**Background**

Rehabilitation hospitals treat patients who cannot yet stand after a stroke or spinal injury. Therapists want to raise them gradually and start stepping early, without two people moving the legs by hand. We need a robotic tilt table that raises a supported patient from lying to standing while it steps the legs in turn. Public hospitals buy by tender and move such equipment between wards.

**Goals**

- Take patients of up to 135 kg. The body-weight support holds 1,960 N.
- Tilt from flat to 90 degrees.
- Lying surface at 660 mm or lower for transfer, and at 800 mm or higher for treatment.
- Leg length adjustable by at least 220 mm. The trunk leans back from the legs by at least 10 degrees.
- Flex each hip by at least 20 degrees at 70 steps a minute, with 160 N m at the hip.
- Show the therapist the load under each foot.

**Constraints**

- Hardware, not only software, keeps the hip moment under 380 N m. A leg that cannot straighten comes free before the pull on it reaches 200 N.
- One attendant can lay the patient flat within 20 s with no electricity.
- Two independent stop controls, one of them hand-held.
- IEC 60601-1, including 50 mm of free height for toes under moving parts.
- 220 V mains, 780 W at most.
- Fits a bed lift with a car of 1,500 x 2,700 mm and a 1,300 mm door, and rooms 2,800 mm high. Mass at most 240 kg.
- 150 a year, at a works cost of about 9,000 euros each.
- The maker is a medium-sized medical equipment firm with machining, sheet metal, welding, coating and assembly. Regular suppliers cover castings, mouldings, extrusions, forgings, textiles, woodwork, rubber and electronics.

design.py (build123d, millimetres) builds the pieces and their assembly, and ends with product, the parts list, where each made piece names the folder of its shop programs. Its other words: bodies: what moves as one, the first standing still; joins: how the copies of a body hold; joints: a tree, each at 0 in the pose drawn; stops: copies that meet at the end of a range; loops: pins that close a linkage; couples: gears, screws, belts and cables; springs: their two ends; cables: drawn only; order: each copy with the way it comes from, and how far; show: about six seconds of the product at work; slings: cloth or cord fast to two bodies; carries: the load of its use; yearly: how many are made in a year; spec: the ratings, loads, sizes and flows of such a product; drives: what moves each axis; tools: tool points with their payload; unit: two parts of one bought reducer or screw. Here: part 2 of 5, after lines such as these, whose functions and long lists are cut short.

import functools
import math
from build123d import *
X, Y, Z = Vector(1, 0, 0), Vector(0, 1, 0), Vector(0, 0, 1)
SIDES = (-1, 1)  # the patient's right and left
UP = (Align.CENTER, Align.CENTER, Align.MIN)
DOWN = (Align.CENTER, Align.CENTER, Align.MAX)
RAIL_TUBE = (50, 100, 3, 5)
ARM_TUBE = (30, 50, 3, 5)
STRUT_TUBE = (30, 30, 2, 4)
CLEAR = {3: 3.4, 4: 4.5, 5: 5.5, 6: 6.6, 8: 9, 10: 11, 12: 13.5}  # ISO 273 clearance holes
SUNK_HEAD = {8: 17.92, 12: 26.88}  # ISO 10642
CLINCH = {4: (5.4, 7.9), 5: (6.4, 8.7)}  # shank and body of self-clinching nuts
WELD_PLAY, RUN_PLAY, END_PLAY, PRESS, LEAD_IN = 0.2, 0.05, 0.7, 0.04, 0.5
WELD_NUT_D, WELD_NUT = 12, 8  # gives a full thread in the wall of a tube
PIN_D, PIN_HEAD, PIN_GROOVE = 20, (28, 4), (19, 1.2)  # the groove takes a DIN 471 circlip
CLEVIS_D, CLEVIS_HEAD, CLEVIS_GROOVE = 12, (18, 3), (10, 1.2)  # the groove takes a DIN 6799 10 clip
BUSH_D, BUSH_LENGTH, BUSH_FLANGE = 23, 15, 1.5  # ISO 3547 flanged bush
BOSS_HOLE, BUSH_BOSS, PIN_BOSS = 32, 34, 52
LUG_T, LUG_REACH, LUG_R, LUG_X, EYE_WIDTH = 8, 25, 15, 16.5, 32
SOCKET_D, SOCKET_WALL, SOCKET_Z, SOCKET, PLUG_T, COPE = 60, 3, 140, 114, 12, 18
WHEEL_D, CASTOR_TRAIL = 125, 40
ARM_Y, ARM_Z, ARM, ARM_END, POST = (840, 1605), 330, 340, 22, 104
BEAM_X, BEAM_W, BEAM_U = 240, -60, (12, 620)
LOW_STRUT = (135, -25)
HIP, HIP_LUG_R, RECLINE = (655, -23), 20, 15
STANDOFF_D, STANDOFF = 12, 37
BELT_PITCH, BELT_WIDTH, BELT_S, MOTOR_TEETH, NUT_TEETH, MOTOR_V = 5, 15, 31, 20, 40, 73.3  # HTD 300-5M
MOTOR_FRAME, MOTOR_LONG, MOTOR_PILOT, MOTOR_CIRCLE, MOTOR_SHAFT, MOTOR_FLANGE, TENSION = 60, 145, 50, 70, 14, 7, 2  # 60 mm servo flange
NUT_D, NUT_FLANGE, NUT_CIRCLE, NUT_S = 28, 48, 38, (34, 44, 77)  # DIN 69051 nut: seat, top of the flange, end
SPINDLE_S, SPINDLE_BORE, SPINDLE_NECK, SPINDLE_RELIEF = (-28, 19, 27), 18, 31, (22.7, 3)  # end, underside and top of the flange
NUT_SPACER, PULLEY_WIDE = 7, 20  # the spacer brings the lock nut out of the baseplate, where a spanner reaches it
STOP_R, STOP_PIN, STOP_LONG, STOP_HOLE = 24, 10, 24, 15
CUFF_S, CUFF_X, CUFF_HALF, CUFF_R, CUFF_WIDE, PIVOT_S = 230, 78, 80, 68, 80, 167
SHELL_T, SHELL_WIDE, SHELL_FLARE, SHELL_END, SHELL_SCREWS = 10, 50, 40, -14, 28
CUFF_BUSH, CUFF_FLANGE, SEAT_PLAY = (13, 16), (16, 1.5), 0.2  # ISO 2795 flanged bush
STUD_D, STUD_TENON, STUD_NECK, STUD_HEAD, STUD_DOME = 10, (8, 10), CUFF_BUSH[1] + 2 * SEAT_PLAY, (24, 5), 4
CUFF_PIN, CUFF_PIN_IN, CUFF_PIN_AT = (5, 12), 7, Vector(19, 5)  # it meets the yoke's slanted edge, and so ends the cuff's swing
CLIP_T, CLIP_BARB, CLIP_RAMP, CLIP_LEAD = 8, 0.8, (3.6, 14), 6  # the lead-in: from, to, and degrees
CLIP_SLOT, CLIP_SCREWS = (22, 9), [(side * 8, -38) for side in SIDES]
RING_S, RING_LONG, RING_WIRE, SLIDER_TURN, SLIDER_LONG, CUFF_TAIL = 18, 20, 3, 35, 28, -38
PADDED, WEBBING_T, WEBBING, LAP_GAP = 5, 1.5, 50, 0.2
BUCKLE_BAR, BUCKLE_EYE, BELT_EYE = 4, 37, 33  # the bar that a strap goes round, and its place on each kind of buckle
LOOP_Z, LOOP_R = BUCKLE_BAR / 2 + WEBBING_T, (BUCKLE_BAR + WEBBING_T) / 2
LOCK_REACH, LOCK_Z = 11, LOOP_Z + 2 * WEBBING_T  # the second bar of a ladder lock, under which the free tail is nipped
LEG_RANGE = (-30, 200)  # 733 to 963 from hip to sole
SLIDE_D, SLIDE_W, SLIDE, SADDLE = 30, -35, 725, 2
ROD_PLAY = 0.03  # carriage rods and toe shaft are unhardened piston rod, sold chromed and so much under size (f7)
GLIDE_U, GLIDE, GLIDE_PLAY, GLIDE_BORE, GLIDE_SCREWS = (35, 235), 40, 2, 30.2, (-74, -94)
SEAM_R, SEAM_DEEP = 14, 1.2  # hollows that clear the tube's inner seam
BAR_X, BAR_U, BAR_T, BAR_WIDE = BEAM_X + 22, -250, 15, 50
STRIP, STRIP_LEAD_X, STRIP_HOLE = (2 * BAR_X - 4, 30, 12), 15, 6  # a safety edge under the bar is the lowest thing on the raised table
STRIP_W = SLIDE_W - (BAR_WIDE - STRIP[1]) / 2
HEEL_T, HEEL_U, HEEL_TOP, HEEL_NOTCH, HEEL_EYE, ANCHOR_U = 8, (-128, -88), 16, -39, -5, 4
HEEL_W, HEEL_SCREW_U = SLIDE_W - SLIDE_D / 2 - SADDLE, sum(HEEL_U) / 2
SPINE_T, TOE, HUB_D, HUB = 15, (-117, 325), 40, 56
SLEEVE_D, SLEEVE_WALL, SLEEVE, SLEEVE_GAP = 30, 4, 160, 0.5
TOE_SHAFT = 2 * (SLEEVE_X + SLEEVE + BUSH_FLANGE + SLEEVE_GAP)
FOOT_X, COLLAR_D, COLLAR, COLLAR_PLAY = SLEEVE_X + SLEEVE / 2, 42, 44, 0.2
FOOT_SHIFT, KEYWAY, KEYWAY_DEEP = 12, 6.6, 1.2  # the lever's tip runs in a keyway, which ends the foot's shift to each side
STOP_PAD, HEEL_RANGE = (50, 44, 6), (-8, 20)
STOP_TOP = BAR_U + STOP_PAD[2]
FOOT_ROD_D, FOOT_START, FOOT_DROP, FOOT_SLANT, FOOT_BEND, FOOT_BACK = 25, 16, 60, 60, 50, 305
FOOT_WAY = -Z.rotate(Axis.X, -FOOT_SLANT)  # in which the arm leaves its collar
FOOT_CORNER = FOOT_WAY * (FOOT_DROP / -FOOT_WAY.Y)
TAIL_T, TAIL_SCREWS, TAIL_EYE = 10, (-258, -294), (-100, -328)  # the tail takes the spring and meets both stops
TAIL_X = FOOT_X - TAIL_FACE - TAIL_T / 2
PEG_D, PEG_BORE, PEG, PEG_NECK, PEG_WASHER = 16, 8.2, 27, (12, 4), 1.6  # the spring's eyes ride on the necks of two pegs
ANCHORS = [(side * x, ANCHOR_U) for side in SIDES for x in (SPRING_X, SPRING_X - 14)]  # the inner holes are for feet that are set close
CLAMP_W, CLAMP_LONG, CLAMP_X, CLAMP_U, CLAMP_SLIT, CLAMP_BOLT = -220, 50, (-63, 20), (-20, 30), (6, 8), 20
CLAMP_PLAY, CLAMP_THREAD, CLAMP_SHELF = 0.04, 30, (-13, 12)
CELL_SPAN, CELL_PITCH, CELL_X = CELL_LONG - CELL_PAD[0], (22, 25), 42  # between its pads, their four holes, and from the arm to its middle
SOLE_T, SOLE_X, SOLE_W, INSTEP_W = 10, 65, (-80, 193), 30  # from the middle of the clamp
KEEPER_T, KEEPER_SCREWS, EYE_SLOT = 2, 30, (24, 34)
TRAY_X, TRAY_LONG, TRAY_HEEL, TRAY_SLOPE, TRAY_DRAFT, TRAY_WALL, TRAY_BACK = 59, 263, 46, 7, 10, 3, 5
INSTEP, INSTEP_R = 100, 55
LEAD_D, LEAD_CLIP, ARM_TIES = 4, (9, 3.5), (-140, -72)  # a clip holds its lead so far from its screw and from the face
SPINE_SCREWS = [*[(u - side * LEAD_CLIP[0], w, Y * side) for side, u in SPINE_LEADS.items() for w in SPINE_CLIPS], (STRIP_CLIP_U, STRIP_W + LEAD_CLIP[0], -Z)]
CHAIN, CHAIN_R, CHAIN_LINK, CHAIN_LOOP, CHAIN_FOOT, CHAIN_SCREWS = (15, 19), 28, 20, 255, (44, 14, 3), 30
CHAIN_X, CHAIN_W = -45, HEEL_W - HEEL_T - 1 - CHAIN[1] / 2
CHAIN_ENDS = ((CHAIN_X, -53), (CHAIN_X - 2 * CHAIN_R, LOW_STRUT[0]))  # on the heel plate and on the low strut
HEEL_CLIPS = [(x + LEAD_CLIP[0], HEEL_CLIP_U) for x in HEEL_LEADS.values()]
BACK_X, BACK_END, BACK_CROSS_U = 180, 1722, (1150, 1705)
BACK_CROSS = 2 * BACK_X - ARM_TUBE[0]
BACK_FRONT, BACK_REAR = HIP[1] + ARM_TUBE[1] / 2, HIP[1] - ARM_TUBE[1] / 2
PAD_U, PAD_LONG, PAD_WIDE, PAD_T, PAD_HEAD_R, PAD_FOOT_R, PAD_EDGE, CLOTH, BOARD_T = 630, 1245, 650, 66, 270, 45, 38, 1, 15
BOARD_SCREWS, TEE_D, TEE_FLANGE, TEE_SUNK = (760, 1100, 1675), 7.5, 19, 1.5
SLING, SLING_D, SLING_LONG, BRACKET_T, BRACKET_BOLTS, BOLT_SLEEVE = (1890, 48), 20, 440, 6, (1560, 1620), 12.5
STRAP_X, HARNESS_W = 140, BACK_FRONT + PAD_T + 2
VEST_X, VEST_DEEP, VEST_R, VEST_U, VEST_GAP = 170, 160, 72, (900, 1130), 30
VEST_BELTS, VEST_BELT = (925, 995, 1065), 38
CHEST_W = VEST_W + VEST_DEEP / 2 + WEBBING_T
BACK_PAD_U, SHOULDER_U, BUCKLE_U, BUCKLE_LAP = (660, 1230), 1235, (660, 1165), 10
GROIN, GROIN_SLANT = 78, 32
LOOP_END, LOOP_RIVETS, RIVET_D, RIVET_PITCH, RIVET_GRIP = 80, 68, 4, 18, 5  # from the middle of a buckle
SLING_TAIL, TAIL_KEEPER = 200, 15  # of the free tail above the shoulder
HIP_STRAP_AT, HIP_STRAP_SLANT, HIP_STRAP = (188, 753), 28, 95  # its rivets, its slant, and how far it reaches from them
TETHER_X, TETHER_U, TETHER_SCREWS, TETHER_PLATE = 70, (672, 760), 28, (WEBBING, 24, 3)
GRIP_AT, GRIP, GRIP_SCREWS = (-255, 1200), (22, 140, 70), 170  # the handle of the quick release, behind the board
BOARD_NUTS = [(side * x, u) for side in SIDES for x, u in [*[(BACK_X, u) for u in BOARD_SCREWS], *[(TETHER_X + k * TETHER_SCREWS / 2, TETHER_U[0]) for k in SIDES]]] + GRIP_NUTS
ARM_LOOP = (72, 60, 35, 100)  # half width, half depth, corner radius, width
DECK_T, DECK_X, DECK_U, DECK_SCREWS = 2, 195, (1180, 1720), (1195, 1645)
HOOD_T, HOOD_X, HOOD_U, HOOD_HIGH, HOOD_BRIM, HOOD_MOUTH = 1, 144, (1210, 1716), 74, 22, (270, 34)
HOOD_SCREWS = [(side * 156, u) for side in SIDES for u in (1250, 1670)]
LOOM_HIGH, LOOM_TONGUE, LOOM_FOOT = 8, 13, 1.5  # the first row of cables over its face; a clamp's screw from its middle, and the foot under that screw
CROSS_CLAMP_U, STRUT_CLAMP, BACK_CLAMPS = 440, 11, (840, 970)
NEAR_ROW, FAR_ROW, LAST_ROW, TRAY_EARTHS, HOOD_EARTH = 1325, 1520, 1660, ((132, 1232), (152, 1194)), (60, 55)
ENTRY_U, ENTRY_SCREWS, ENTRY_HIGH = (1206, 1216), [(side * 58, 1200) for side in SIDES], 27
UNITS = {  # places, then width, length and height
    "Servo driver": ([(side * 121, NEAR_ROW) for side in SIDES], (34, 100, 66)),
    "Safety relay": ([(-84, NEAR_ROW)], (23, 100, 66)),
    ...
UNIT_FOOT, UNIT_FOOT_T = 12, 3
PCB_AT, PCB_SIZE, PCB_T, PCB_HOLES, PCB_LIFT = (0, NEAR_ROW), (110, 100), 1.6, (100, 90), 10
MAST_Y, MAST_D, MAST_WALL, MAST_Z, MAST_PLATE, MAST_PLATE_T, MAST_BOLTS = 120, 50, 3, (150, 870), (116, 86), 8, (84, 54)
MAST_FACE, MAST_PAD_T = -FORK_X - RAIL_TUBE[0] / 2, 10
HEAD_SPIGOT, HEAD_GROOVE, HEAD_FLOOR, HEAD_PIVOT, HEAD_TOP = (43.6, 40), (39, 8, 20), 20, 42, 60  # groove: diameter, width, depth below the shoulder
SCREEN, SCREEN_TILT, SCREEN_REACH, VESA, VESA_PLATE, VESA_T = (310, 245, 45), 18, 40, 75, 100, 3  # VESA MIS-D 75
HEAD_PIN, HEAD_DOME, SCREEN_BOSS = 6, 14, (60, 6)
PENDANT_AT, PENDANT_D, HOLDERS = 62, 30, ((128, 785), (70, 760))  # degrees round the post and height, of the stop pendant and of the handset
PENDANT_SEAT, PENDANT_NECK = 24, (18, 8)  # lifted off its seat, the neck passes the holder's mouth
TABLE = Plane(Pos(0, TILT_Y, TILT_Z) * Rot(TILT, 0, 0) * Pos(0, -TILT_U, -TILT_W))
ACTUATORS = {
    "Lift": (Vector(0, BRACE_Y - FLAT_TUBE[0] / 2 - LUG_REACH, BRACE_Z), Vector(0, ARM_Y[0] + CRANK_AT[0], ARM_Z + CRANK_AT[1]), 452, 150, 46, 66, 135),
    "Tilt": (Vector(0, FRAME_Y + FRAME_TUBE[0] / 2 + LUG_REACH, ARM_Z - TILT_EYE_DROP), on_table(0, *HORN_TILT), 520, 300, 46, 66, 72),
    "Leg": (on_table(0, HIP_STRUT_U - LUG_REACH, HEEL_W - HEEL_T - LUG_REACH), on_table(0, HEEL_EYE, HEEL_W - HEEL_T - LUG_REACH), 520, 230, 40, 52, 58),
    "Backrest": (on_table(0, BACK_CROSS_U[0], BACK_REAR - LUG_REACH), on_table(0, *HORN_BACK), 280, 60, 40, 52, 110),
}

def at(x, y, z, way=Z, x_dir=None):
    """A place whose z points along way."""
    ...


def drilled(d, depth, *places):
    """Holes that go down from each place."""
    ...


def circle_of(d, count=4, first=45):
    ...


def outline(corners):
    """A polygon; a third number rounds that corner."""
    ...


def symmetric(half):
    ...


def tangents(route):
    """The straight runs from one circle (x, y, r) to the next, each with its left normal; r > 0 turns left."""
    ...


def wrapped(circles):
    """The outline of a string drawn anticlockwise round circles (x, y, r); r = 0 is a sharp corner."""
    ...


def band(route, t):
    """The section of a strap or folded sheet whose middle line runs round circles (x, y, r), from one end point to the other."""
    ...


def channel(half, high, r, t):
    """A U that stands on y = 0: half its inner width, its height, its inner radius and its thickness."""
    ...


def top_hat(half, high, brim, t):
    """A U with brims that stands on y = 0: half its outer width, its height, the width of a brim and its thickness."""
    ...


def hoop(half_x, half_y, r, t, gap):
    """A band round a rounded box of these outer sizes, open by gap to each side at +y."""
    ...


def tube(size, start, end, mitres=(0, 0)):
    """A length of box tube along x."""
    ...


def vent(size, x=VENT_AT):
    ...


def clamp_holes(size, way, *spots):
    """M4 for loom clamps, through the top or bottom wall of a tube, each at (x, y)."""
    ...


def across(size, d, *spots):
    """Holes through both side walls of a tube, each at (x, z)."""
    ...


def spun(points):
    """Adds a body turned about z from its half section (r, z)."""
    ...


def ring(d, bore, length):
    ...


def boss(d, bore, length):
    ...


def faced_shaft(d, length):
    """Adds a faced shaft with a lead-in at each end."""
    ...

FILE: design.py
def make_release_clip():
    """A cuff comes free at a pull of 180 N, which spares a knee that cannot straighten; the harness, not the cuff, bears a weak patient.

    Each clip lets its bush go at about 90 N and takes it back at 85 N. The servo's current shows the loss of the leg, and stepping stops.
    """
    throat, (start, tip) = CUFF_BUSH[0] / 2 - CLIP_BARB, CLIP_RAMP
    mouth = throat + (tip - start) * math.tan(math.radians(CLIP_LEAD))
    with BuildPart() as clip:
        with BuildSketch():
            add(symmetric([(16, -46, 5), (14, tip, 3), (mouth, tip, 1), (throat, start), (throat, 0)]))
            Circle(CUFF_BUSH[0] / 2, mode=Mode.SUBTRACT)
            with Locations((0, -CLIP_SLOT[0] / 2)):
                SlotCenterToCenter(*CLIP_SLOT, rotation=90, mode=Mode.SUBTRACT)
        extrude(amount=CLIP_T / 2, both=True)
        with Locations(*CLIP_SCREWS):
            Hole(CLEAR[4] / 2)
    return clip.part


def make_cuff_shell():
    """A shallow cradle, open toward +y, that swings about x. Its flanks flare, so that a thigh of up to 220 across lies above yoke and clips."""
    floor, r = CUFF_S - CUFF_HALF - WEBBING_T - PIVOT_S, CUFF_R + WEBBING_T
    corner = CUFF_X - CUFF_R + r * math.tan(math.radians(SHELL_FLARE / 2))
    rim = floor + (CUFF_X - corner) * math.tan(math.radians(SHELL_FLARE))
    with BuildPart() as shell:
        extrude(symmetric([(corner, floor - SHELL_T, r), (CUFF_X, SHELL_END, 5), (CUFF_X, rim, 3), (corner, floor, r)]), SHELL_WIDE / 2, both=True)
        for side in SIDES:
            drilled(STUD_TENON[0], STUD_TENON[1] + 1.5, at(side * CUFF_X, 0, 0, X * side))
            drilled(CUFF_PIN[0], CUFF_PIN_IN + 1.5, at(side * CUFF_X, CUFF_PIN_AT.Y, -side * CUFF_PIN_AT.X, X * side))
            drilled(4, SHELL_T, at(0, floor, side * SHELL_SCREWS / 2, Y))
    return shell.part


def make_cuff_stud():
    seat, end, journal, top = (STUD_TENON[0] + PRESS) / 2, -STUD_TENON[1], (STUD_D - RUN_PLAY) / 2, STUD_NECK + STUD_HEAD[1]
    with BuildPart() as stud:
        spun([(0, end), (seat - LEAD_IN, end), (seat, end + LEAD_IN), (seat, 0), (journal - 0.3, 0), (journal, 0.3), (journal, STUD_NECK), (STUD_HEAD[0] / 2, STUD_NECK),
              (STUD_HEAD[0] / 2, top, STUD_DOME), (0, top)])
    return stud.part


def make_cuff_pad():
    with BuildPart() as pad:
        extrude(Plane.XZ * hoop(CUFF_X, CUFF_HALF, CUFF_R, PADDED, 1), CUFF_WIDE / 2, both=True)
    return pad.part


def lapped_strap(half, high, r, start, bar, tail):
    """Over an arch from its -x side, round a bar on its +x side, and back onto itself with hook-and-loop tape as far as x = tail."""
    t, x, y = WEBBING_T, half - r, high - r
    turn, lap = (RING_WIRE + t) / 2 + 2 * LAP_GAP, 1.5 * t + LAP_GAP
    return band([(-half - t / 2, start), (-x, y, -r - t / 2), (x, y, -r - t / 2), (half + t / 2 + turn, bar, turn), (x, y, r + lap), (tail, high + lap)], t)


def make_cuff_strap():
    """Sewn round one bar of its ring, it goes round the thigh and the other bar, and back onto itself with hook-and-loop tape; the lap lets the girth out to 700."""
    t, x, y, bar = WEBBING_T, CUFF_X - CUFF_R, CUFF_HALF - CUFF_R, RING_LONG / 2 - RING_WIRE
    turn, lap = (RING_WIRE + t) / 2 + 2 * LAP_GAP, 1.5 * t + LAP_GAP
    low, high = ((CUFF_X + t / 2 + turn, RING_S + side * bar, turn) for side in SIDES)
    thigh = [(a * x, b * y, -CUFF_R - t / 2) for a, b in ((1, -1), (-1, -1), (-1, 1), (1, 1))]
    route = [(CUFF_X + lap, -2 * y), low, *thigh, high, (x, y, CUFF_R + lap), (-x, y, CUFF_R + lap), (-CUFF_X - lap, CUFF_TAIL)]
    with BuildPart() as strap:
        extrude(Plane.XZ * band(route, t), WEBBING / 2, both=True)
        drilled(CLEAR[4], t, *[(0, side * SHELL_SCREWS / 2, -CUFF_HALF) for side in SIDES])
    return strap.part


# Foot carriage

def glide_outline():
    high, wide = (size - 2 * RAIL_TUBE[2] - GLIDE_PLAY for size in RAIL_TUBE[1::-1])
    with BuildSketch() as sketch:
        RectangleRounded(high, wide, 5)
        with Locations(*[way * side * (span / 2 + SEAM_R - SEAM_DEEP) for way, span in ((X, high), (Y, wide)) for side in SIDES]):
            Circle(SEAM_R, mode=Mode.SUBTRACT)
    return sketch.sketch


def make_glide_block():
    """It slips into the smallest tube of EN 10219, and two screws draw its +y side onto the beam's outer wall."""
    with BuildPart() as block:
        extrude(glide_outline(), GLIDE / 2, both=True)
        with Locations((SLIDE_W - BEAM_W, -GLIDE_PLAY / 2)):
            Hole(GLIDE_BORE / 2)
        chamfer(block.edges(Select.LAST).filter_by(GeomType.CIRCLE), 1)
        with Locations(*[at(w - BEAM_W, 0, 0, Y) for w in GLIDE_SCREWS]):
            Hole(8 / 2)
    return block.part


def make_carriage_rod():
    with BuildPart() as rod:
        Cylinder(SLIDE_D / 2, SLIDE, align=UP)
        drilled(12, 32, at(0, 0, 0, -Z))
        drilled(8, 20, at(0, SLIDE_D / 2, HEEL_SCREW_U - BAR_U, Y))
    return rod.part


def make_foot_bar():
    with BuildPart() as bar:
        with BuildSketch():
            RectangleRounded(2 * BAR_X, BAR_WIDE, 8)
        extrude(amount=BAR_T)
        with Locations(*[at(side * BEAM_X, 0, 0, -Z) for side in SIDES]):
            CounterSinkHole(CLEAR[12] / 2, SUNK_HEAD[12] / 2, counter_sink_angle=90)
        drilled(STRIP_HOLE, BAR_T, (STRIP_LEAD_X, SLIDE_W - STRIP_W, BAR_T))
    return bar.part


def make_foot_spine():
    rear, front, low = SLIDE_W - BAR_WIDE / 2 + 6, SLIDE_W + BAR_WIDE / 2, BAR_U - BAR_T
    with BuildPart() as spine:
        extrude(outline([(BAR_U, rear), (-205, rear, 15), (-170, 240, 60), (TOE[0] - 12, TOE[1] - 26), (TOE[0] - 12, TOE[1] + 20), (-208, TOE[1] + 10, 35), (low, 70, 80), (low, front), (BAR_U, front)]), SPINE_T / 2, both=True)
        with Locations(TOE):
            Hole(HUB_D / 2)
        drilled(4, 10, *[(u, w, SPINE_T / 2) for u, w, _ in SPINE_SCREWS])
    return spine.part


def make_toe_hub():
    with BuildPart() as hub:
        add(boss(HUB_D, PIN_D, HUB))
        drilled(8, HUB_D / 2, at(HUB_D / 2, 0, HUB / 2, X))
    return hub.part


def make_toe_shaft():
    with BuildPart() as shaft:
        faced_shaft(PIN_D, TOE_SHAFT)
        drilled(8, 24, at(0, 0, TOE_SHAFT), at(0, 0, 0, -Z))
    return shaft.part


def make_heel_plate():
    """Ties the rods together, at the distance that their blocks give them, and carries the springs; its notches stop the feet as they rise."""
    inner, outer = (TAIL_X + side * (TAIL_T / 2 + FOOT_SHIFT + 4) for side in SIDES)
    end = BEAM_X + SLIDE_D / 2
    with BuildPart() as plate:
        with BuildSketch():
            add(symmetric([(inner, HEEL_U[0]), (inner, HEEL_NOTCH, 3), (outer, HEEL_NOTCH, 3), (outer, HEEL_U[0]), (end, HEEL_U[0], 6), (end, HEEL_U[1], 6),
                           (168, HEEL_U[1], 35), (138, HEEL_TOP, 12)]))
            with Locations(*[(side * BEAM_X, HEEL_SCREW_U) for side in SIDES]):
                SlotCenterToCenter(2, CLEAR[8], mode=Mode.SUBTRACT)
        extrude(amount=HEEL_T)
        drilled(8, HEEL_T, *[(x, u, HEEL_T) for x, u in ANCHORS])
        drilled(4, HEEL_T, *[(x, u, HEEL_T) for x, u in HEEL_CLIPS])
        with Locations(CHAIN_ENDS[0]), GridLocations(CHAIN_SCREWS, 0, 2, 1):
            Hole(5 / 2)
    return plate.part


def make_stop_pad():
    with BuildPart() as pad:
        with BuildSketch():
            RectangleRounded(*STOP_PAD[:2], 5)
        extrude(amount=STOP_PAD[2])
    return pad.part


def make_toe_sleeve():
    with BuildPart() as sleeve:
        add(boss(SLEEVE_D, BUSH_D, SLEEVE))
        with BuildSketch(Plane((SLEEVE_D / 2, 0, SLEEVE / 2), x_dir=Z, z_dir=X)):
            SlotCenterToCenter(2 * FOOT_SHIFT, KEYWAY)
        extrude(amount=-KEYWAY_DEEP, mode=Mode.SUBTRACT)
    return sleeve.part


def make_foot_collar():
    with BuildPart() as collar:
        add(boss(COLLAR_D, SLEEVE_D + COLLAR_PLAY, COLLAR))
        drilled(FOOT_ROD_D, COLLAR_D / 2, Rot(0, 0, 90 - FOOT_SLANT) * at(-COLLAR_D / 2, 0, COLLAR / 2, -X))
        drilled(6, COLLAR_D / 2, at(0, COLLAR_D / 2, COLLAR / 2, Y))
    return collar.part


def make_foot_arm():
    with BuildPart() as arm:
        with BuildLine():
            FilletPolyline(FOOT_WAY * FOOT_START, FOOT_CORNER, (0, -FOOT_DROP, -FOOT_BACK), radius=FOOT_BEND)
        with BuildSketch(Plane(FOOT_WAY * FOOT_START, x_dir=X, z_dir=FOOT_WAY)):
            Circle(FOOT_ROD_D / 2)
        sweep()
        with Locations(*[at(0, -FOOT_DROP, w, X) for w in TAIL_SCREWS]):
            Hole(10 / 2)
    return arm.part


def make_arm_tail():
    """Its finger lies flat on the stop pad when the heel is down, and flat in the heel plate's notch when it is up."""
    swung = lambda angle, u, w: tuple(Vector(u - TOE[0], w - TOE[1]).rotate(Axis.Z, -angle))[:2]
    (down, up), (eye_u, eye_w) = HEEL_RANGE, TAIL_EYE
    top, under, front = FOOT_ROD_D / 2 - FOOT_DROP, -FOOT_ROD_D / 2 - FOOT_DROP, TAIL_SCREWS[0] + 11
    with BuildPart() as tail:
        extrude(outline([(*swung(down, STOP_TOP, SLIDE_W - 14), 3), (*swung(up, HEEL_NOTCH, HEEL_W - HEEL_T - 4), 3), (*swung(up, HEEL_NOTCH, HEEL_W + 30), 20), (top, front, 4), (under, front, 4),
                         (eye_u - 11, eye_w + 10, 12), (eye_u - 11, eye_w - 12, 8), (*swung(down, STOP_TOP, SLIDE_W + BAR_WIDE / 2 + 8), 4)]), TAIL_T / 2, both=True)
        with Locations(*[(-FOOT_DROP, w) for w in TAIL_SCREWS]):
            Hole(CLEAR[10] / 2)
        with Locations(TAIL_EYE):
            Hole(8 / 2)
    return tail.part


def make_spring_peg():
    bore, neck, shoulder = PEG_BORE / 2, PEG_NECK[0] / 2, PEG - PEG_NECK[1]
    with BuildPart() as peg:
        spun([(bore, 0), (PEG_D / 2, 0), (PEG_D / 2, shoulder), (neck, shoulder), (neck, PEG), (bore, PEG)])
    return peg.part


def clamp_outline():
    (inner, outer), (low, top) = CLAMP_X, CLAMP_U
    return outline([(inner, low, 2), (outer, low, 18), (outer, top, 2), (CLAMP_SHELF[0], top, 2), (*CLAMP_SHELF, 9), (inner, CLAMP_SHELF[1], 1)])


def make_foot_clamp():
    """A lever draws its jaw onto the foot arm, and so sets the plate's roll. The cell stands on a shelf beside the arm."""
    with BuildPart() as clamp:
        extrude(clamp_outline(), CLAMP_LONG / 2, both=True)
        Hole((FOOT_ROD_D + CLAMP_PLAY) / 2)
        chamfer(clamp.edges(Select.LAST).filter_by(GeomType.CIRCLE), LEAD_IN)
        with Locations((CLAMP_SLIT[0], 0)):
            Box(CLAMP_SLIT[1] - CLAMP_SLIT[0], CLAMP_U[1], CLAMP_LONG, align=(Align.MIN, Align.MIN, Align.CENTER), mode=Mode.SUBTRACT)
        bolt = at(CLAMP_X[1], CLAMP_BOLT, 0, X)
        drilled(8, CLAMP_THREAD, bolt)
        drilled(CLEAR[8], CLAMP_X[1] - CLAMP_SLIT[1], bolt)
        with Locations(at(-CELL_X, 0, 0, Y)), GridLocations(*CELL_PITCH, 2, 2):
            Hole(CLEAR[8] / 2)
    return clamp.part


def make_footplate():
    """The toe points to -y; it has holes for the cell of either foot."""
    with BuildPart() as plate:
        extrude(symmetric([(SOLE_X, -SOLE_W[1], 45), (SOLE_X, -SOLE_W[0], 55)]), SOLE_T)
        with Locations(*[(side * CELL_X, -CELL_SPAN, SOLE_T) for side in SIDES]), GridLocations(*CELL_PITCH, 2, 2):
            CounterSinkHole(CLEAR[8] / 2, SUNK_HEAD[8] / 2, counter_sink_angle=90)
        drilled(4, 12, *[at(side * SOLE_X, k * KEEPER_SCREWS / 2 - INSTEP_W, SOLE_T / 2, X * side) for side in SIDES for k in SIDES])
    return plate.part


def make_strap_keeper():
    with BuildPart() as keeper:
        with BuildSketch():
            RectangleRounded(WEBBING, SOLE_T + 2, 3)
        extrude(amount=KEEPER_T)
        with GridLocations(KEEPER_SCREWS, 0, 2, 1):
            Hole(CLEAR[4] / 2)
    return keeper.part


def make_strap_eye():
    """Stands on the footplate's outer edge; the strap is drawn tight through its slot."""
    half = WEBBING / 2 + 6
    with BuildPart() as eye:
        with BuildSketch():
            add(symmetric([(half - 8, -SOLE_T / 2 - 1, 3), (half, EYE_SLOT[0] - 5, 10), (half, EYE_SLOT[1] + 6, 5)]))
            add(symmetric([(WEBBING / 2 + 1, high, 1) for high in EYE_SLOT]), mode=Mode.SUBTRACT)
        extrude(amount=KEEPER_T)
        with GridLocations(KEEPER_SCREWS, 0, 2, 1):
            Hole(CLEAR[4] / 2)
    return eye.part


TRAY_FLOOR = Plane(Pos(0, 0, TRAY_HEEL) * Rot(-TRAY_SLOPE, 0, 0))


def tray_body(inset=0, below=0):
    """The foot tray upside down as a solid, deep at the heel and shallow at the toe, or with an inset the room inside it."""
    shrunk = inset * math.tan(math.radians(45 - TRAY_DRAFT / 2))
    with BuildPart() as body:
        with BuildSketch(TRAY_FLOOR.offset(-inset - 60)):
            add(symmetric([(TRAY_X - 8, 0, 46), (TRAY_X, TRAY_LONG, 45)]))
            offset(amount=60 * math.tan(math.radians(TRAY_DRAFT)) - shrunk)
        extrude(amount=60, taper=TRAY_DRAFT)
        fillet(body.faces().sort_by(Axis.Z)[-1].edges(), 8 - inset)
        split(bisect_by=Plane.XY.offset(-below))
    return body.part


def make_foot_tray():
    with BuildPart() as tray:
        add(tray_body())
        add(tray_body(TRAY_WALL, 1), mode=Mode.SUBTRACT)
    return tray.part


def make_foot_strap():
    section = lapped_strap(SOLE_X - WEBBING_T / 2, INSTEP, INSTEP_R, -2 * SOLE_T, EYE_SLOT[1] - SOLE_T / 2, -SOLE_X)
    with BuildPart() as strap:
        extrude(Plane.XZ * Pos(-WEBBING_T / 2, 0) * section, WEBBING / 2, both=True)
        with Locations(*[at(0, side * KEEPER_SCREWS / 2, -SOLE_T / 2, X) for side in SIDES]):
            Hole(CLEAR[4] / 2)
    return strap.part


# Backrest

def make_back_rail():
    with BuildPart() as rail:
        add(tube(ARM_TUBE, HIP[0] - ARM_END, BACK_END))
        across(ARM_TUBE, BOSS_HOLE, (HIP[0], 0))
        across(ARM_TUBE, BOLT_SLEEVE + WELD_PLAY, *[(u, 0) for u in BRACKET_BOLTS])
        drilled(CLEAR[6], ARM_TUBE[2], *[(u, 0, ARM_TUBE[1] / 2) for u in BOARD_SCREWS])
        drilled(WELD_NUT_D + WELD_PLAY, ARM_TUBE[2], *[at(u, 0, -ARM_TUBE[1] / 2, -Z) for u in DECK_SCREWS + BOARD_SCREWS])  # the board's screws pass the rear wall
        clamp_holes(ARM_TUBE, -Z, *[(u + LOOM_TONGUE, 0) for u in BACK_CLAMPS])
    return rail.part


def make_bolt_sleeve():
    return ring(BOLT_SLEEVE, 8, ARM_TUBE[0])


def make_back_cross():
    with BuildPart() as cross:
        add(tube(ARM_TUBE, -BACK_CROSS / 2, BACK_CROSS / 2))
        vent(ARM_TUBE)
    return cross.part


def pad_outline(inset):
    x = PAD_WIDE / 2 - inset
    return symmetric([(x, inset, PAD_FOOT_R - inset), (x, PAD_LONG - inset, PAD_HEAD_R - inset)])


def pad_body(inset=0, base=0):
    with BuildPart() as body:
        extrude(Plane.XY.offset(base) * pad_outline(inset), PAD_T - inset - base)
        fillet(body.edges().group_by(Axis.Z)[-1], PAD_EDGE - inset)
    return body.part


def make_back_board():
    with BuildPart() as board:
        extrude(pad_outline(CLOTH), BOARD_T)
        nuts = [(x, u - PAD_U, BOARD_T) for x, u in BOARD_NUTS]
        drilled(TEE_D, BOARD_T, *nuts)
        drilled(TEE_FLANGE + 1, TEE_SUNK, *nuts)
    return board.part


def make_pad_foam():
    return pad_body(CLOTH, BOARD_T)


def make_pad_cover():
    with BuildPart() as cover:  # it ends on the board's edge, without the hem that is stapled behind
        add(pad_body())
        add(pad_body(CLOTH, -1), mode=Mode.SUBTRACT)
    return cover.part


def make_sling_bracket():
    start, rear, front = BRACKET_BOLTS[0] - 20, HIP[1] - 20, HIP[1] + 20
    with BuildPart() as bracket:
        extrude(wrapped([(start, front, 0), (start, rear, 0), (1840, rear + 55, 55), (*SLING, 18), (1838, front + 18, -18)]), BRACKET_T / 2, both=True)
        with Locations(SLING):
            Hole((SLING_D + WELD_PLAY) / 2)
        with Locations(*[(u, HIP[1]) for u in BRACKET_BOLTS]):
            Hole(CLEAR[8] / 2)
    return bracket.part


def make_sling_bar():
    with BuildPart() as bar:
        Cylinder(SLING_D / 2, SLING_LONG, align=UP)
    return bar.part


# Harness, in the shape that it has when it is worn

STRAP_REAR, BUCKLE_W = HARNESS_W + WEBBING_T / 2, CHEST_W + WEBBING_T
OVER_BAR, OVER_SHOULDER = (*SLING, (SLING_D + WEBBING_T) / 2), (SHOULDER_U + 10, BUCKLE_W + WEBBING_T / 2 - 150, 150)


def ladder_lock(bar, floor, way):
    """The turns of a strap round a buckle's bar and back under its lock, from where the tail leaves that way."""
    return [(bar, floor + LOOP_Z, -way * LOOP_R), (bar + way * LOCK_REACH, floor + LOCK_Z, way * LOOP_R)]


def on_sling(up, out):
    """A point beside the suspension strap's run from the shoulder to the bar, and that run's direction."""
    bar, shoulder, left = tangents([OVER_BAR, OVER_SHOULDER])[0]
    way = (bar - shoulder).normalized()
    return shoulder + way * up - left * out, way


def make_suspension_strap():
    """From the back pad over the head of the backrest, round the bar and down through the chest buckle; its tail of 270 sets the weight that it takes."""
    route = [(BACK_PAD_U[1] - 100, STRAP_REAR), (PAD_U + PAD_LONG - 42, STRAP_REAR - 42, -42), OVER_BAR, OVER_SHOULDER, *ladder_lock(BUCKLE_U[1] + BUCKLE_EYE, BUCKLE_W, 1),
             (*OVER_SHOULDER[:2], -OVER_SHOULDER[2] - 2 * WEBBING_T), tuple(on_sling(SLING_TAIL, 2 * WEBBING_T)[0])[:2]]
    with BuildPart() as strap:
        extrude(Plane.YZ * band(route, WEBBING_T), WEBBING / 2, both=True)
    return strap.part


def make_tail_keeper():
    with BuildPart() as keeper:
        extrude(Plane.XZ * hoop(WEBBING / 2 + 4, 2.5 * WEBBING_T, 2 * WEBBING_T, WEBBING_T, 0.25), TAIL_KEEPER / 2, both=True)
    return keeper.part


def make_harness_back():
    with BuildPart() as pad:
        extrude(symmetric([(VEST_X + 30, BACK_PAD_U[0], 15), (VEST_X + 30, 790, 40), (120, 880, 60), (120, 1080, 60), (VEST_X + 4, 1150, 40), (VEST_X + 4, BACK_PAD_U[1], 15)]), PADDED)
    return pad.part


def make_vest():
    with BuildPart() as vest:
        extrude(Plane.XZ * hoop(VEST_X, VEST_DEEP / 2, VEST_R, PADDED, VEST_GAP), (VEST_U[1] - VEST_U[0]) / 2, both=True)
    return vest.part


def make_vest_belt():
    """Both ends run through the buckle's locks, over the stays and down the sides; the tails let the girth out from 850 to 1300."""
    t, front = WEBBING_T, VEST_DEEP / 2
    x, y, edge = VEST_X - VEST_R, front - VEST_R, STRAP_X + WEBBING / 2
    fall = VEST_X + 2 * t - edge
    half = [(x, -y, VEST_R + t / 2), (x, y, VEST_R + t / 2), *ladder_lock(BELT_EYE, front, 1), (edge, front + 2.5 * t - fall, -fall), (edge + fall, 15 - front)]
    with BuildPart() as belt:
        extrude(Plane.XZ * band([*[(-c[0], *c[1:]) for c in reversed(half)], *half], t), VEST_BELT / 2, both=True)
    return belt.part


def rivets_at(place):
    return [place * Pos(side * RIVET_PITCH / 2, 0) for side in SIDES]


def buckles_at(side):
    """The hip buckle and the chest buckle; the stay lies toward +y of each."""
    return [Pos(side * STRAP_X, u) * Rot(0, 0, turn) for u, turn in zip(BUCKLE_U, (-side * GROIN_SLANT, 180))]


def hip_strap_at(side):
    return Pos(side * HIP_STRAP_AT[0], HIP_STRAP_AT[1]) * Rot(0, 0, side * HIP_STRAP_SLANT)

def make_harness_stay():
    """Runs from the chest buckle to the slanted hip buckle, and is sewn across the three belts."""
    low, high, half = BUCKLE_U[0], BUCKLE_U[1] - BUCKLE_LAP, WEBBING / 2
    slanted = lambda x, u: tuple(Vector(x, u).rotate(Axis.Z, -GROIN_SLANT) + Y * low)[:2]
    with BuildPart() as stay:
        extrude(outline([slanted(-half, BUCKLE_LAP), slanted(half, BUCKLE_LAP), (*slanted(half, GROIN + BUCKLE_LAP), 20), (55, low + 150, 40), (half, VEST_U[0], 40), (half, high), (-half, high),
                         (-80, VEST_U[1] - 10, 20), (-80, VEST_U[0] + 5, 20), (-40, low + 70, 40)]), WEBBING_T / 2, both=True)
        pairs = [*[buckle * Pos(0, LOOP_RIVETS) for buckle in buckles_at(1)], hip_strap_at(1)]
        with Locations(*[rivet.position - X * STRAP_X for pair in pairs for rivet in rivets_at(pair)]):
            Hole(RIVET_D / 2)
    return stay.part


def make_shoulder_pad():
    rear, front = HARNESS_W + WEBBING_T + 1.5 * PADDED, BUCKLE_W - PADDED / 2
    with BuildPart() as pad:
        extrude(Plane.YZ * band([(BACK_PAD_U[1] - 70, rear), (SHOULDER_U, (rear + front) / 2, (front - rear) / 2), (BUCKLE_U[1] + 40, front)], PADDED), 32, both=True)
    return pad.part


def make_groin_strap():
    """From the back pad between the legs and through the hip buckle, with a tail of 220 that lies back along it."""
    t, r = WEBBING_T, (BUCKLE_W - HARNESS_W) / 2
    middle, tail = Vector(-GROIN, STRAP_REAR + r), Vector(-5, r + 2 * t).rotate(Axis.Z, 120)
    route = [(WEBBING, STRAP_REAR), (middle.X, middle.Y, -r), *ladder_lock(-BUCKLE_EYE, BUCKLE_W, -1), (middle.X, middle.Y, r + 2 * t), tuple(middle + tail)[:2]]
    with BuildPart() as strap:
        extrude(Plane.YZ * band(route, t), WEBBING / 2, both=True)
    return strap.part


def make_hip_strap():
    """From under the stay round the outside of the thigh to the back pad."""
    front = CHEST_W - WEBBING_T / 2
    route = [(10, front), (80 - HIP_STRAP, front - 80, 80), (30 - HIP_STRAP, STRAP_REAR + 30, 30), (WEBBING, STRAP_REAR)]
    with BuildPart() as strap:
        extrude(Plane.YZ * band(route, WEBBING_T), VEST_BELT / 2, both=True)
        drilled(RIVET_D, WEBBING_T, *rivets_at(Pos(0, 0, CHEST_W)))
    return strap.part


def make_pelvis_tether():
    """From the back pad round the foot of the backrest to the board: it keeps the hips from swinging off the table."""
    t = WEBBING_T
    edge, corner = PAD_EDGE + t / 2, 1.5 * t
    route = [(TETHER_U[1], STRAP_REAR), (PAD_U + PAD_EDGE - t, STRAP_REAR - edge, edge), (PAD_U, BACK_FRONT + t, corner), (TETHER_U[0] + TETHER_PLATE[1], BACK_FRONT - t / 2)]
    with BuildPart() as strap:
        extrude(Plane.YZ * band(route, t), WEBBING / 2, both=True)
        drilled(CLEAR[6], t, *[(side * TETHER_SCREWS / 2, TETHER_U[0], BACK_FRONT) for side in SIDES])
    return strap.part


def make_tether_plate():
    with BuildPart() as plate:
        with BuildSketch():
            RectangleRounded(*TETHER_PLATE[:2], 4)
        extrude(amount=TETHER_PLATE[2])
        with GridLocations(TETHER_SCREWS, 0, 2, 1):
            Hole(CLEAR[6] / 2)
    return plate.part


def make_buckle_loop():
    """Goes round a buckle's fixed bar, and is sewn and riveted onto the stay."""
    upper = RIVET_GRIP - 1.5 * WEBBING_T
    route = [(LOOP_END, WEBBING_T / 2), (BUCKLE_EYE, LOOP_Z, -LOOP_R), (BUCKLE_EYE + 16, upper + 10, 10), (LOOP_END, upper)]
    with BuildPart() as loop:
        extrude(Plane.YZ * band(route, WEBBING_T), VEST_BELT / 2, both=True)
        with Locations(*rivets_at(Pos(0, LOOP_RIVETS))):
            Hole(RIVET_D / 2)
    return loop.part


def make_arm_strap():
    with BuildPart() as strap:
        extrude(Plane.XZ * hoop(*ARM_LOOP[:3], WEBBING_T, 0.5), ARM_LOOP[3] / 2, both=True)
    return strap.part


# Electrics

def unit_screws(place, size):
    return [(place[0], place[1] + side * (size[1] + UNIT_FOOT) / 2) for side in SIDES]


DECK_NUTS = [*HOOD_SCREWS, *ENTRY_SCREWS, *[spot for places, size in UNITS.values() for place in places for spot in unit_screws(place, size)]]


def make_electrics_tray():
    with BuildPart() as tray:
        extrude(symmetric([(DECK_X, u, 6) for u in DECK_U]), DECK_T)
        with Locations(*[(side * BACK_X, u) for side in SIDES for u in DECK_SCREWS]):
            Hole(CLEAR[6] / 2)  # wide for M5, since the rails are welded
        with Locations(*DECK_NUTS):
            Hole(CLINCH[4][0] / 2)
        with Locations(*TRAY_EARTHS):
            Hole(CLINCH[5][0] / 2)
        with Locations(PCB_AT), GridLocations(*PCB_HOLES, 2, 2):
            Hole(4.2 / 2)  # M3 clinch standoffs
    return tray.part


def make_electrics_hood():
    """Lies on its top: two walls with brims, two end flaps, a mouth for the cable entry and vent slots."""
    long, t = (HOOD_U[1] - HOOD_U[0]) / 2, HOOD_T
    with BuildPart() as hood:
        extrude(Plane.XZ * top_hat(HOOD_X, HOOD_HIGH, HOOD_BRIM, t), long - 3 * t, both=True)
        extrude(Plane.YZ * channel(long - t, HOOD_HIGH - t, t, t), HOOD_X - 3 * t, both=True)
        with Locations((0, -long, HOOD_HIGH)):
            Box(HOOD_MOUTH[0], 4 * t, HOOD_MOUTH[1], align=DOWN, mode=Mode.SUBTRACT)
        drilled(CLINCH[5][0], t, at(HOOD_EARTH[0], -long, HOOD_HIGH - HOOD_EARTH[1], -Y))
        drilled(5.5, t, *[(x, u - sum(HOOD_U) / 2, HOOD_HIGH) for x, u in HOOD_SCREWS])
        with BuildSketch():
            with GridLocations(24, 150, 9, 3):
                SlotOverall(90, 4, rotation=90)
        extrude(amount=t, mode=Mode.SUBTRACT)
    return hood.part


def make_motion_board():
    with BuildPart() as board:
        Box(*PCB_SIZE, PCB_T, align=UP)
        with GridLocations(*PCB_HOLES, 2, 2):
            Hole(3.2 / 2)
    return board.part


# Screen post

def mast_plate(t, hole):
    with BuildPart() as plate:
        with BuildSketch():
            RectangleRounded(*MAST_PLATE, 8)
        extrude(amount=t)
        with GridLocations(*MAST_BOLTS, 2, 2):
            Hole(hole / 2)
    return plate.part


def make_post_pad():
    return mast_plate(MAST_PAD_T, 8)


def make_post_plate():
    return mast_plate(MAST_PLATE_T, CLEAR[8])


def make_screen_post():
    high = MAST_Z[1] - MAST_Z[0]
    with BuildPart() as post:
        add(ring(MAST_D, MAST_D - 2 * MAST_WALL, high))
        drilled(WELD_NUT_D + WELD_PLAY, MAST_D / 2, at(0, MAST_D / 2, high - HEAD_GROOVE[2], Y))
    return post.part


def make_post_boss():
    return ring(WELD_NUT_D, 6, WELD_NUT)


def make_stop_holder():
    """Opens to the side, so that the pendant's shoulder bears on it when the button is struck."""
    with BuildPart() as holder:
        extrude(wrapped([(PENDANT_AT, 0, 22), (15, 22, 0), (15, -22, 0)]), VESA_T, dir=Z)
        Hole(MAST_D / 2)
        with BuildSketch(Plane((PENDANT_AT, 0, 0))):
            Circle(PENDANT_SEAT / 2 + 0.3)
            Rectangle(30, PENDANT_NECK[0] + 1, align=(Align.MIN, Align.CENTER))
        extrude(amount=VESA_T, mode=Mode.SUBTRACT)
    return holder.part


def make_post_head():
    spigot, groove, r = HEAD_SPIGOT[0] / 2, HEAD_GROOVE[0] / 2, MAST_D / 2
    low, high = (-HEAD_GROOVE[2] + side * HEAD_GROOVE[1] / 2 for side in SIDES)
    with BuildPart() as head:
        spun([(0, -HEAD_SPIGOT[1]), (spigot - 1, -HEAD_SPIGOT[1]), (spigot, 1 - HEAD_SPIGOT[1]), (spigot, low), (groove, low), (groove, high), (spigot, high),
              (spigot, 0), (r, 0), (r, HEAD_TOP, HEAD_DOME), (0, HEAD_TOP)])
        with Locations((LUG_T / 2, 0, HEAD_FLOOR)):
            Box(MAST_D, MAST_D, HEAD_TOP, align=(Align.MAX, Align.CENTER, Align.MIN), mode=Mode.SUBTRACT)
        with Locations(at(0, 0, HEAD_PIVOT, X)):
            Hole(8 / 2)
        drilled(HEAD_PIN, STOP_LONG + 3, at(0, -spigot, -HEAD_GROOVE[2], -Y))  # a pin in the groove ends the swivel
    return head.part


def make_screen_lug():
    """Its tail meets the post head when the screen is tipped right back."""
    foot = SCREEN_BOSS[1] - SCREEN_REACH
    with BuildPart() as lug:
        extrude(outline([(foot, -LUG_R), (26, -7), (20, LUG_R, 12), (foot, LUG_R)]), LUG_T / 2, both=True)
        Hole(8.2 / 2)
    return lug.part


def make_screen_plate():
    with BuildPart() as plate:
        with BuildSketch():
            RectangleRounded(VESA_PLATE, VESA_PLATE, 6)
        extrude(amount=VESA_T)
        with GridLocations(VESA, VESA, 2, 2):
            Hole(CLEAR[4] / 2)
    return plate.part


def make_screen_boss():
    wide, high = SCREEN_BOSS
    with BuildPart() as pad:
        with BuildSketch():
            RectangleRounded(wide, wide, 10)
        extrude(amount=high)
    return pad.part


# Standard parts. Bushes, dowels and clinch nuts have their nominal size here, without the oversize or knurl by which they hold

CAP_PRESS = 0.08
KEY = {3: 2.5, 4: 3, 5: 4, 6: 5, 8: 6, 10: 8, 12: 10}
CAP_HEAD = {3: 5.5, 4: 7, 5: 8.5, 6: 10, 8: 13, 10: 16, 12: 18}
BUTTON_HEAD = {4: (7.6, 2.2, 2.5), 5: (9.5, 2.75, 3), 6: (10.5, 3.3, 4), 8: (14, 4.4, 5)}


def hexagon(flats, z):
    with BuildSketch(Plane.XY.offset(z)) as sketch:
        RegularPolygon(flats / 2, 6, major_radius=False)
    return sketch.sketch


def make_cap_screw(d, length):
    with BuildPart() as screw:
        Cylinder(CAP_HEAD[d] / 2, d, align=UP)
        Cylinder(d / 2, length, align=DOWN)
        extrude(hexagon(KEY[d], d), -d / 2, mode=Mode.SUBTRACT)
    return screw.part


def make_button_screw(d, length):
    head, high, key = BUTTON_HEAD[d]
    with BuildPart() as screw:
        spun([(0, -length), (d / 2, -length), (d / 2, 0), (head / 2, 0), (head / 2, 0.15 * high), (0.42 * head, 0.55 * high), (0.25 * head, high), (0, high)])
        extrude(hexagon(key, high), -0.6 * high, mode=Mode.SUBTRACT)
    return screw.part


def make_sunk_screw(d, length):
    head = SUNK_HEAD[d]
    with BuildPart() as screw:
        spun([(0, -length), (d / 2, -length), (d / 2, (d - head) / 2), (head / 2, 0), (0, 0)])
        extrude(hexagon(KEY[d - 2], 0), -0.44 * d, mode=Mode.SUBTRACT)
    return screw.part


def make_set_screw(d, length):
    with BuildPart() as screw:
        spun([(0, -length), (d / 2 - 0.6, -length), (d / 2, 0.6 - length), (d / 2, 0), (0, 0)])
        extrude(hexagon(d / 2, 0), -d / 2, mode=Mode.SUBTRACT)
    return screw.part


def make_nut(d, flats, high):
    with BuildPart() as nut:
        extrude(hexagon(flats, 0), high)
        Hole(d / 2)
    return nut.part


def make_clinch_nut(d):
    shank, body = (size / 2 for size in CLINCH[d])
    with BuildPart() as nut:
        spun([(d / 2, -0.9), (shank, -0.9), (shank, 0), (body, 0), (body, 2), (d / 2, 2)])
    return nut.part


def make_e_clip():
    """DIN 6799, open toward +x."""
    with BuildPart() as clip:
        add(ring(20, *CLEVIS_GROOVE))
        extrude(outline([(0, -4), (3, -4.2), (20, -10), (20, 10), (3, 4.2), (0, 4)]), CLEVIS_GROOVE[1], mode=Mode.SUBTRACT)
    return clip.part


def make_circlip():
    groove, t = PIN_GROOVE
    with BuildPart() as clip:
        with BuildSketch():
            with Locations((-0.5, 0)):
                Circle(11.6)
            with Locations((11.5, 2.6), (11.5, -2.6)):
                Circle(2.2)
                Circle(1, mode=Mode.SUBTRACT)
            Circle(groove / 2, mode=Mode.SUBTRACT)
            Rectangle(groove, 1.2, align=(Align.MIN, Align.CENTER), mode=Mode.SUBTRACT)
        extrude(amount=t)
    return clip.part


def make_flanged_bush():
    bore = (PIN_D + ROD_PLAY) / 2
    with BuildPart() as bush:
        spun([(bore, -BUSH_LENGTH), (BUSH_D / 2, -BUSH_LENGTH), (BUSH_D / 2, 0), (15, 0), (15, BUSH_FLANGE), (bore, BUSH_FLANGE)])
    return bush.part


def make_cuff_bush():
    (d, long), (flange, t) = CUFF_BUSH, CUFF_FLANGE
    with BuildPart() as bush:
        spun([(STUD_D / 2, 0), (flange / 2, 0), (flange / 2, t), (d / 2, t), (d / 2, long), (STUD_D / 2, long)])
    return bush.part


def make_tube_cap(size):
    wide, high, wall, r = size
    with BuildPart() as cap:
        with BuildSketch():
            RectangleRounded(wide, high, r)
        extrude(amount=2.5, taper=25)
        with BuildSketch():
            RectangleRounded(wide - 2 * wall + CAP_PRESS, high - 2 * wall + CAP_PRESS, r - wall)
            Rectangle(wide - 2 * wall - 4, high - 2 * wall - 4, mode=Mode.SUBTRACT)
        extrude(amount=-5)
    return cap.part


def make_round_cap(d, wall):
    r = (d + CAP_PRESS) / 2 - wall
    with BuildPart() as cap:
        spun([(0, 0), (r - 2, 0), (r - 2, -15), (r, -15), (r, 0), (d / 2, 0), (d / 2, 5, 3), (0, 5)])
    return cap.part


def make_saddle_washer(bore, round_d):
    with BuildPart() as saddle:
        add(ring(20, bore, SADDLE + 3))
        with Locations(at(0, 0, SADDLE + round_d / 2, Y)):
            Hole(round_d / 2)
    return saddle.part


def make_cable_entry():
    """Fills the hood's mouth, and grips each lead in a hole of its own. It is drawn shut, without its split inserts"""
    wide, high = (size - 0.4 for size in HOOD_MOUTH)
    with BuildPart() as entry:
        extrude(symmetric([(wide / 2, u) for u in ENTRY_U]), -high)
        for x, u in ENTRY_SCREWS:
            extrude(wrapped([(x, u, 6), (x + 8, ENTRY_U[0], 0), (x - 8, ENTRY_U[0], 0)]), UNIT_FOOT_T, dir=-Z)
        drilled(CLEAR[4], UNIT_FOOT_T, *ENTRY_SCREWS)
        for lead in CABLES:
            spots = [TABLE.to_local_coords(spot) for body, spot, _ in lead["through"] if body == "backrest"]
            for spot in (b for a, b in zip(spots, spots[1:]) if a.Y < HOOD_U[0] < b.Y):
                drilled(lead["d"], ENTRY_U[1] - ENTRY_U[0], at(spot.X, ENTRY_U[1], spot.Z - DECK_W, Y))
    return entry.part


def make_loom_clamp():
    """Its foot lies on z = 0; the cables run through it along x, over the head of its screw."""
    with BuildPart() as clamp:
        with BuildSketch(Plane.YZ):
            add(symmetric([(18.5, 0), (18.5, 30, 3)]))
            add(symmetric([(17, 4), (17, 28.5, 1.5)]), mode=Mode.SUBTRACT)
        extrude(amount=7, both=True)
        extrude(wrapped([(LOOM_TONGUE, 0, 6), (0, 10, 0), (0, -10, 0)]), LOOM_FOOT, dir=Z)
        drilled(CLEAR[4], LOOM_FOOT, (LOOM_TONGUE, 0, LOOM_FOOT))
    return clamp.part


def make_lead_clip():
    """Its screw stands on the origin; the lead runs along y."""
    reach, high = LEAD_CLIP
    with BuildPart() as clip:
        extrude(Plane.XZ * outline([(-5, 0), (reach + high, 0, 3), (reach + high, 2 * high, 3), (reach - high, 2 * high, 3), (reach - high, LOOM_FOOT), (-5, LOOM_FOOT)]), 5, both=True)
        with Locations(at(reach, 0, high, Y)):
            Hole(LEAD_D / 2)
        Hole(CLEAR[4] / 2)
    return clip.part


def make_cable_tie():
    """Round a foot arm, and round the lead on its +x side."""
    round_both = lambda more: wrapped([(0, 0, FOOT_ROD_D / 2 + more), ((FOOT_ROD_D + LEAD_D) / 2, 0, LEAD_D / 2 + more)])
    with BuildPart() as tie:
        extrude(round_both(1), 2.4, both=True)
        with Locations((-FOOT_ROD_D / 2 - 2, 0)):
            Box(4, 6, 7)
        extrude(round_both(0), 4, both=True, mode=Mode.SUBTRACT)
    return tie.part


def chain_links(route, inset, end, foot_w):
    """Adds a hollow run of the drag chain with its end bracket."""
    high, wide = (size - 2 * inset for size in CHAIN)
    extrude(band(route, high), wide / 2, both=True)
    with Locations((*end, foot_w - CHAIN_W)):
        Box(*CHAIN_FOOT, align=DOWN)
        with GridLocations(CHAIN_SCREWS, 0, 2, 1):
            Hole(CLEAR[5] / 2)
    extrude(band(route, high - 2), wide / 2 - 1, both=True, mode=Mode.SUBTRACT)


def chain_gaps(x, start, end):
    """Cuts the gaps between the crossbars of a straight run."""
    with Locations(*[(x, u) for u in range(start + CHAIN_LINK, end - CHAIN_LINK // 2, CHAIN_LINK)]):
        Box(CHAIN[0], CHAIN_LINK / 2, CHAIN[1] - 8, mode=Mode.SUBTRACT)


def make_drag_chain():
    """The fixed run and the loop."""
    (moving_x, moving_u), (fixed_x, fixed_u) = CHAIN_ENDS
    mouth = moving_u + CHAIN_FOOT[1] - LEG_RANGE[0]
    with BuildPart() as chain:
        route = [(fixed_x, fixed_u - CHAIN_FOOT[1] / 2), (fixed_x + CHAIN_R, CHAIN_LOOP, -CHAIN_R), (moving_x, mouth)]
        chain_links(route, 0, CHAIN_ENDS[1], LOW_STRUT[1] - STRUT_TUBE[1] / 2 - STANDOFF)
        chain_gaps(fixed_x, fixed_u, CHAIN_LOOP)
        chain_gaps(moving_x, mouth, CHAIN_LOOP)
    return chain.part


def make_drag_chain_end():
    (x, u), top = CHAIN_ENDS[0], CHAIN_LOOP + LEG_RANGE[0] - 1
    with BuildPart() as run:
        chain_links([(x, u - CHAIN_FOOT[1] / 2), (x, top)], 1.3, CHAIN_ENDS[0], HEEL_W - HEEL_T)
        chain_gaps(x, u, top)
    return run.part


def make_tee_nut():
    with BuildPart() as nut:
        spun([(3, -10), (TEE_D / 2, -10), (TEE_D / 2, 0), (TEE_FLANGE / 2, 0), (TEE_FLANGE / 2, TEE_SUNK), (3, TEE_SUNK)])
    return nut.part


def make_clamp_lever(d, stud, hub, handle):
    with BuildPart() as lever:
        spun([(0, -stud), (d / 2, -stud), (d / 2, 0), (7, 0), (7, hub - 18), (9.5, hub - 16), (9.5, hub, 3), (0, hub)])
        extrude(Plane.XZ * outline([(4, hub - 14), (handle, hub + 2, 3), (handle, hub + 10, 3), (4, hub - 2)]), 6, both=True)
    return lever.part


# Castor: a stem, a hood that swivels on it, and twin wheels

WHEEL_R, WHEEL_X, TYRE = WHEEL_D / 2, (18, 42), 10


def make_castor_stem():
    with BuildPart() as stem:
        spun([(0, 20), (6, 20), (6, 0), (27, 0), (27, -4), (9, -4), (9, -30), (12, -30), (12, -36), (0, -36)])
    return stem.part


def make_castor_hood():
    axle = Plane((0, CASTOR_TRAIL, WHEEL_R - SOCKET_Z), x_dir=Y, z_dir=X)
    with BuildPart() as hood:
        with Locations(axle):
            Cylinder(WHEEL_R + 6, 2 * WHEEL_X[1] + 2)
        fillet(hood.edges().filter_by(GeomType.CIRCLE), 3.5)
        split(bisect_by=Plane(axle.origin - Z * 8))
        spun([(0, -4.1), (28, -4.1), (30, -55, 60), (15, -105, 10), (0, -105)])
        with Locations(axle):
            Cylinder(WHEEL_R - 10, 2 * WHEEL_X[0] - 2)
        extrude(axle * outline([(55, 22), (92, 22, 3), (92, 30, 3), (55, 36)]), 14, both=True)  # the brake pedal, drawn as part of the hood
        for side in SIDES:
            drilled(WHEEL_D + 3, 40, at(side * (WHEEL_X[0] - 0.2), axle.origin.Y, axle.origin.Z, X * -side))
        with Locations(axle):
            Hole(5.05)
        drilled(18.1, 30, (0, 0, 0))
        drilled(24.2, 6.2, (0, 0, -29.9))
    return hood.part


def make_castor_wheels():
    inner, outer = WHEEL_X
    half = [(5, inner), (WHEEL_R - TYRE, inner), (WHEEL_R - TYRE, outer), (WHEEL_R - TYRE - 6, outer + 3), (0, outer + 4)]
    with BuildPart() as wheels:
        spun([*half, *[(r, -z) for r, z in reversed(half)]])
    return wheels.part


def make_castor_tyre():
    with BuildPart() as tyre:
        spun([(WHEEL_R - TYRE, WHEEL_X[0]), (WHEEL_R, WHEEL_X[0], 5), (WHEEL_R, WHEEL_X[1], 5), (WHEEL_R - TYRE, WHEEL_X[1])])
    return tyre.part


# Linear actuators: the rear eye is the origin, the rod runs along z

EYE_R, EYE_NECK, PUSH_D, MOTOR_AT = 14, 50, 30, 84
RELEASE_AT, GRIP_BAR = (0, -EYE_R - 8, -24), 16


def actuator_eye(way):
    extrude(Plane.YZ * wrapped([(0, 0, EYE_R), (way * EYE_R, way * EYE_NECK, 0), (-way * EYE_R, way * EYE_NECK, 0)]), EYE_WIDTH / 2, both=True)
    with Locations(Plane.YZ):
        Hole(CLEVIS_D / 2)


def make_actuator(name):
    shut, stroke, d, can, reach = ACTUATORS[name][2:]
    mouth = shut - EYE_NECK - 5
    with BuildPart() as case:
        with Locations(at(d / 2 + 14, d - 2, MOTOR_AT, X)):
            Cylinder(can / 2, reach + d / 2 + 14, align=DOWN)
        fillet(case.edges().filter_by(GeomType.CIRCLE), 6)
        extrude(Plane.YZ * outline([(-d / 2 - 8, EYE_NECK, 10), (d, EYE_NECK), (d + 8, 120, 20), (d / 2 + 6, 165, 6), (-d / 2 - 6, 165, 6)]), d / 2 + 8, both=True)
        spun([(0, 160), (d / 2, 160), (d / 2, mouth, 3), (0, mouth)])
        actuator_eye(1)
        drilled(PUSH_D + 0.1, 20, (0, 0, mouth))
        drilled(PUSH_D + 4.1, stroke + 30, (0, 0, mouth - 20))
    return case.part


def make_actuator_rod(name):
    end = -EYE_NECK - 5 - 20 - ACTUATORS[name][3]
    with BuildPart() as rod:
        spun([(0, -EYE_NECK), (PUSH_D / 2, -EYE_NECK), (PUSH_D / 2, end), (PUSH_D / 2 + 2, end), (PUSH_D / 2 + 2, end - 30), (0, end - 30)])
        actuator_eye(-1)
        if name == "Tilt":
            with Locations(RELEASE_AT):
                Box(16, 16, 24, align=DOWN)  # takes the Bowden cable of the quick release
    return rod.part


def make_release_handle():
    """Squeezed, it frees the tilt actuator to shorten against its brake, and the table is drawn flat by it in 12 to 14 s; it cannot tip forward."""
    wide, long, high = GRIP
    with BuildPart() as handle:
        extrude(Plane.YZ * symmetric([(long / 2, 0), (long / 2, high, 26)]), wide / 2, both=True)
        extrude(Plane.YZ * symmetric([(long / 2 - GRIP_BAR, 0), (long / 2 - GRIP_BAR, high - GRIP_BAR, 10)]), wide / 2, both=True, mode=Mode.SUBTRACT)
        fillet([e for e in handle.edges() if abs(e.center().X) > 1 and e.center().Z > 1], 4)
        with BuildSketch():
            SlotCenterToCenter(GRIP_SCREWS, wide + 4, rotation=90)
        extrude(amount=UNIT_FOOT_T)
        with GridLocations(0, GRIP_SCREWS, 1, 2):
            Hole(CLEAR[6] / 2)
    return handle.part


def make_release_trigger():
    with BuildPart() as trigger:
        extrude(Plane.YZ * symmetric([(40, -8, 6), (40, 0)]), 6, both=True)
    return trigger.part


# Bought parts of a knee drive

def tip_radius(teeth):
    return teeth * BELT_PITCH / math.pi / 2 - 0.57  # HTD 5M: the pitch line lies in the belt's cords


def make_servo_motor():
    with BuildPart() as motor:
        with BuildSketch():
            RectangleRounded(MOTOR_FRAME, MOTOR_FRAME, 5)
        extrude(amount=25 - MOTOR_LONG)
        Cylinder(MOTOR_FRAME / 2 - 2, MOTOR_LONG, align=DOWN)  # encoder cap
        Cylinder(MOTOR_PILOT / 2, 3, align=UP)
        with Locations(*[(side * 12, MOTOR_FRAME / 2 + 6, 40 - MOTOR_LONG) for side in SIDES]):
            Box(18, 14, 24)  # keyed sockets for power with brake, and encoder
        drilled(MOTOR_SHAFT + 0.1, 100, (0, 0, 3))
        drilled(34.4, 70.2, (0, 0, -14.9))
        drilled(CLEAR[5], MOTOR_FLANGE, *circle_of(MOTOR_CIRCLE))
        drilled(20, MOTOR_LONG, *[(x, y, -MOTOR_FLANGE) for x, y in circle_of(MOTOR_CIRCLE + 7)])  # room for the nuts
    return motor.part


def make_servo_rotor():
    with BuildPart() as rotor:
        spun([(0, 30), (MOTOR_SHAFT / 2, 30), (MOTOR_SHAFT / 2, -15), (17, -15), (17, -85), (MOTOR_SHAFT / 2, -85), (MOTOR_SHAFT / 2, -95), (0, -95)])
        with Locations((MOTOR_SHAFT / 2 - 0.5, 0, 19)):
            Box(5, 5, 20)  # DIN 6885 key
    return rotor.part


def toothed_rim(teeth):
    """Adds a flanged pulley about z = 0."""
    r = tip_radius(teeth)
    with BuildSketch() as section:
        Circle(r)
        with PolarLocations(r - 0.6, teeth):
            Circle(1.55, mode=Mode.SUBTRACT)
    extrude(section.sketch, PULLEY_WIDE / 2 - 1.5, both=True)
    with Locations(*[(0, 0, side * (PULLEY_WIDE - 1.5) / 2) for side in SIDES]):
        Cylinder(r + 2.5, 1.5)


def make_motor_pulley():
    with BuildPart() as pulley:
        toothed_rim(MOTOR_TEETH)
        Hole(MOTOR_SHAFT / 2)
        with Locations((MOTOR_SHAFT / 2 - 0.3, 0, 0)):
            Box(5, 5, PULLEY_WIDE, mode=Mode.SUBTRACT)
        drilled(4, 12, at(-tip_radius(MOTOR_TEETH), 0, 0, -X))
    return pulley.part


def make_nut_pulley():
    with BuildPart() as pulley:
        toothed_rim(NUT_TEETH)
        Hole(SPINDLE_BORE / 2)
        drilled(NUT_FLANGE, PULLEY_WIDE, at(0, 0, SPINDLE_S[2] - BELT_S), at(0, 0, NUT_S[0] - BELT_S, -Z))
        with Locations(*circle_of(NUT_CIRCLE)):
            Hole(CLEAR[5] / 2)
    return pulley.part
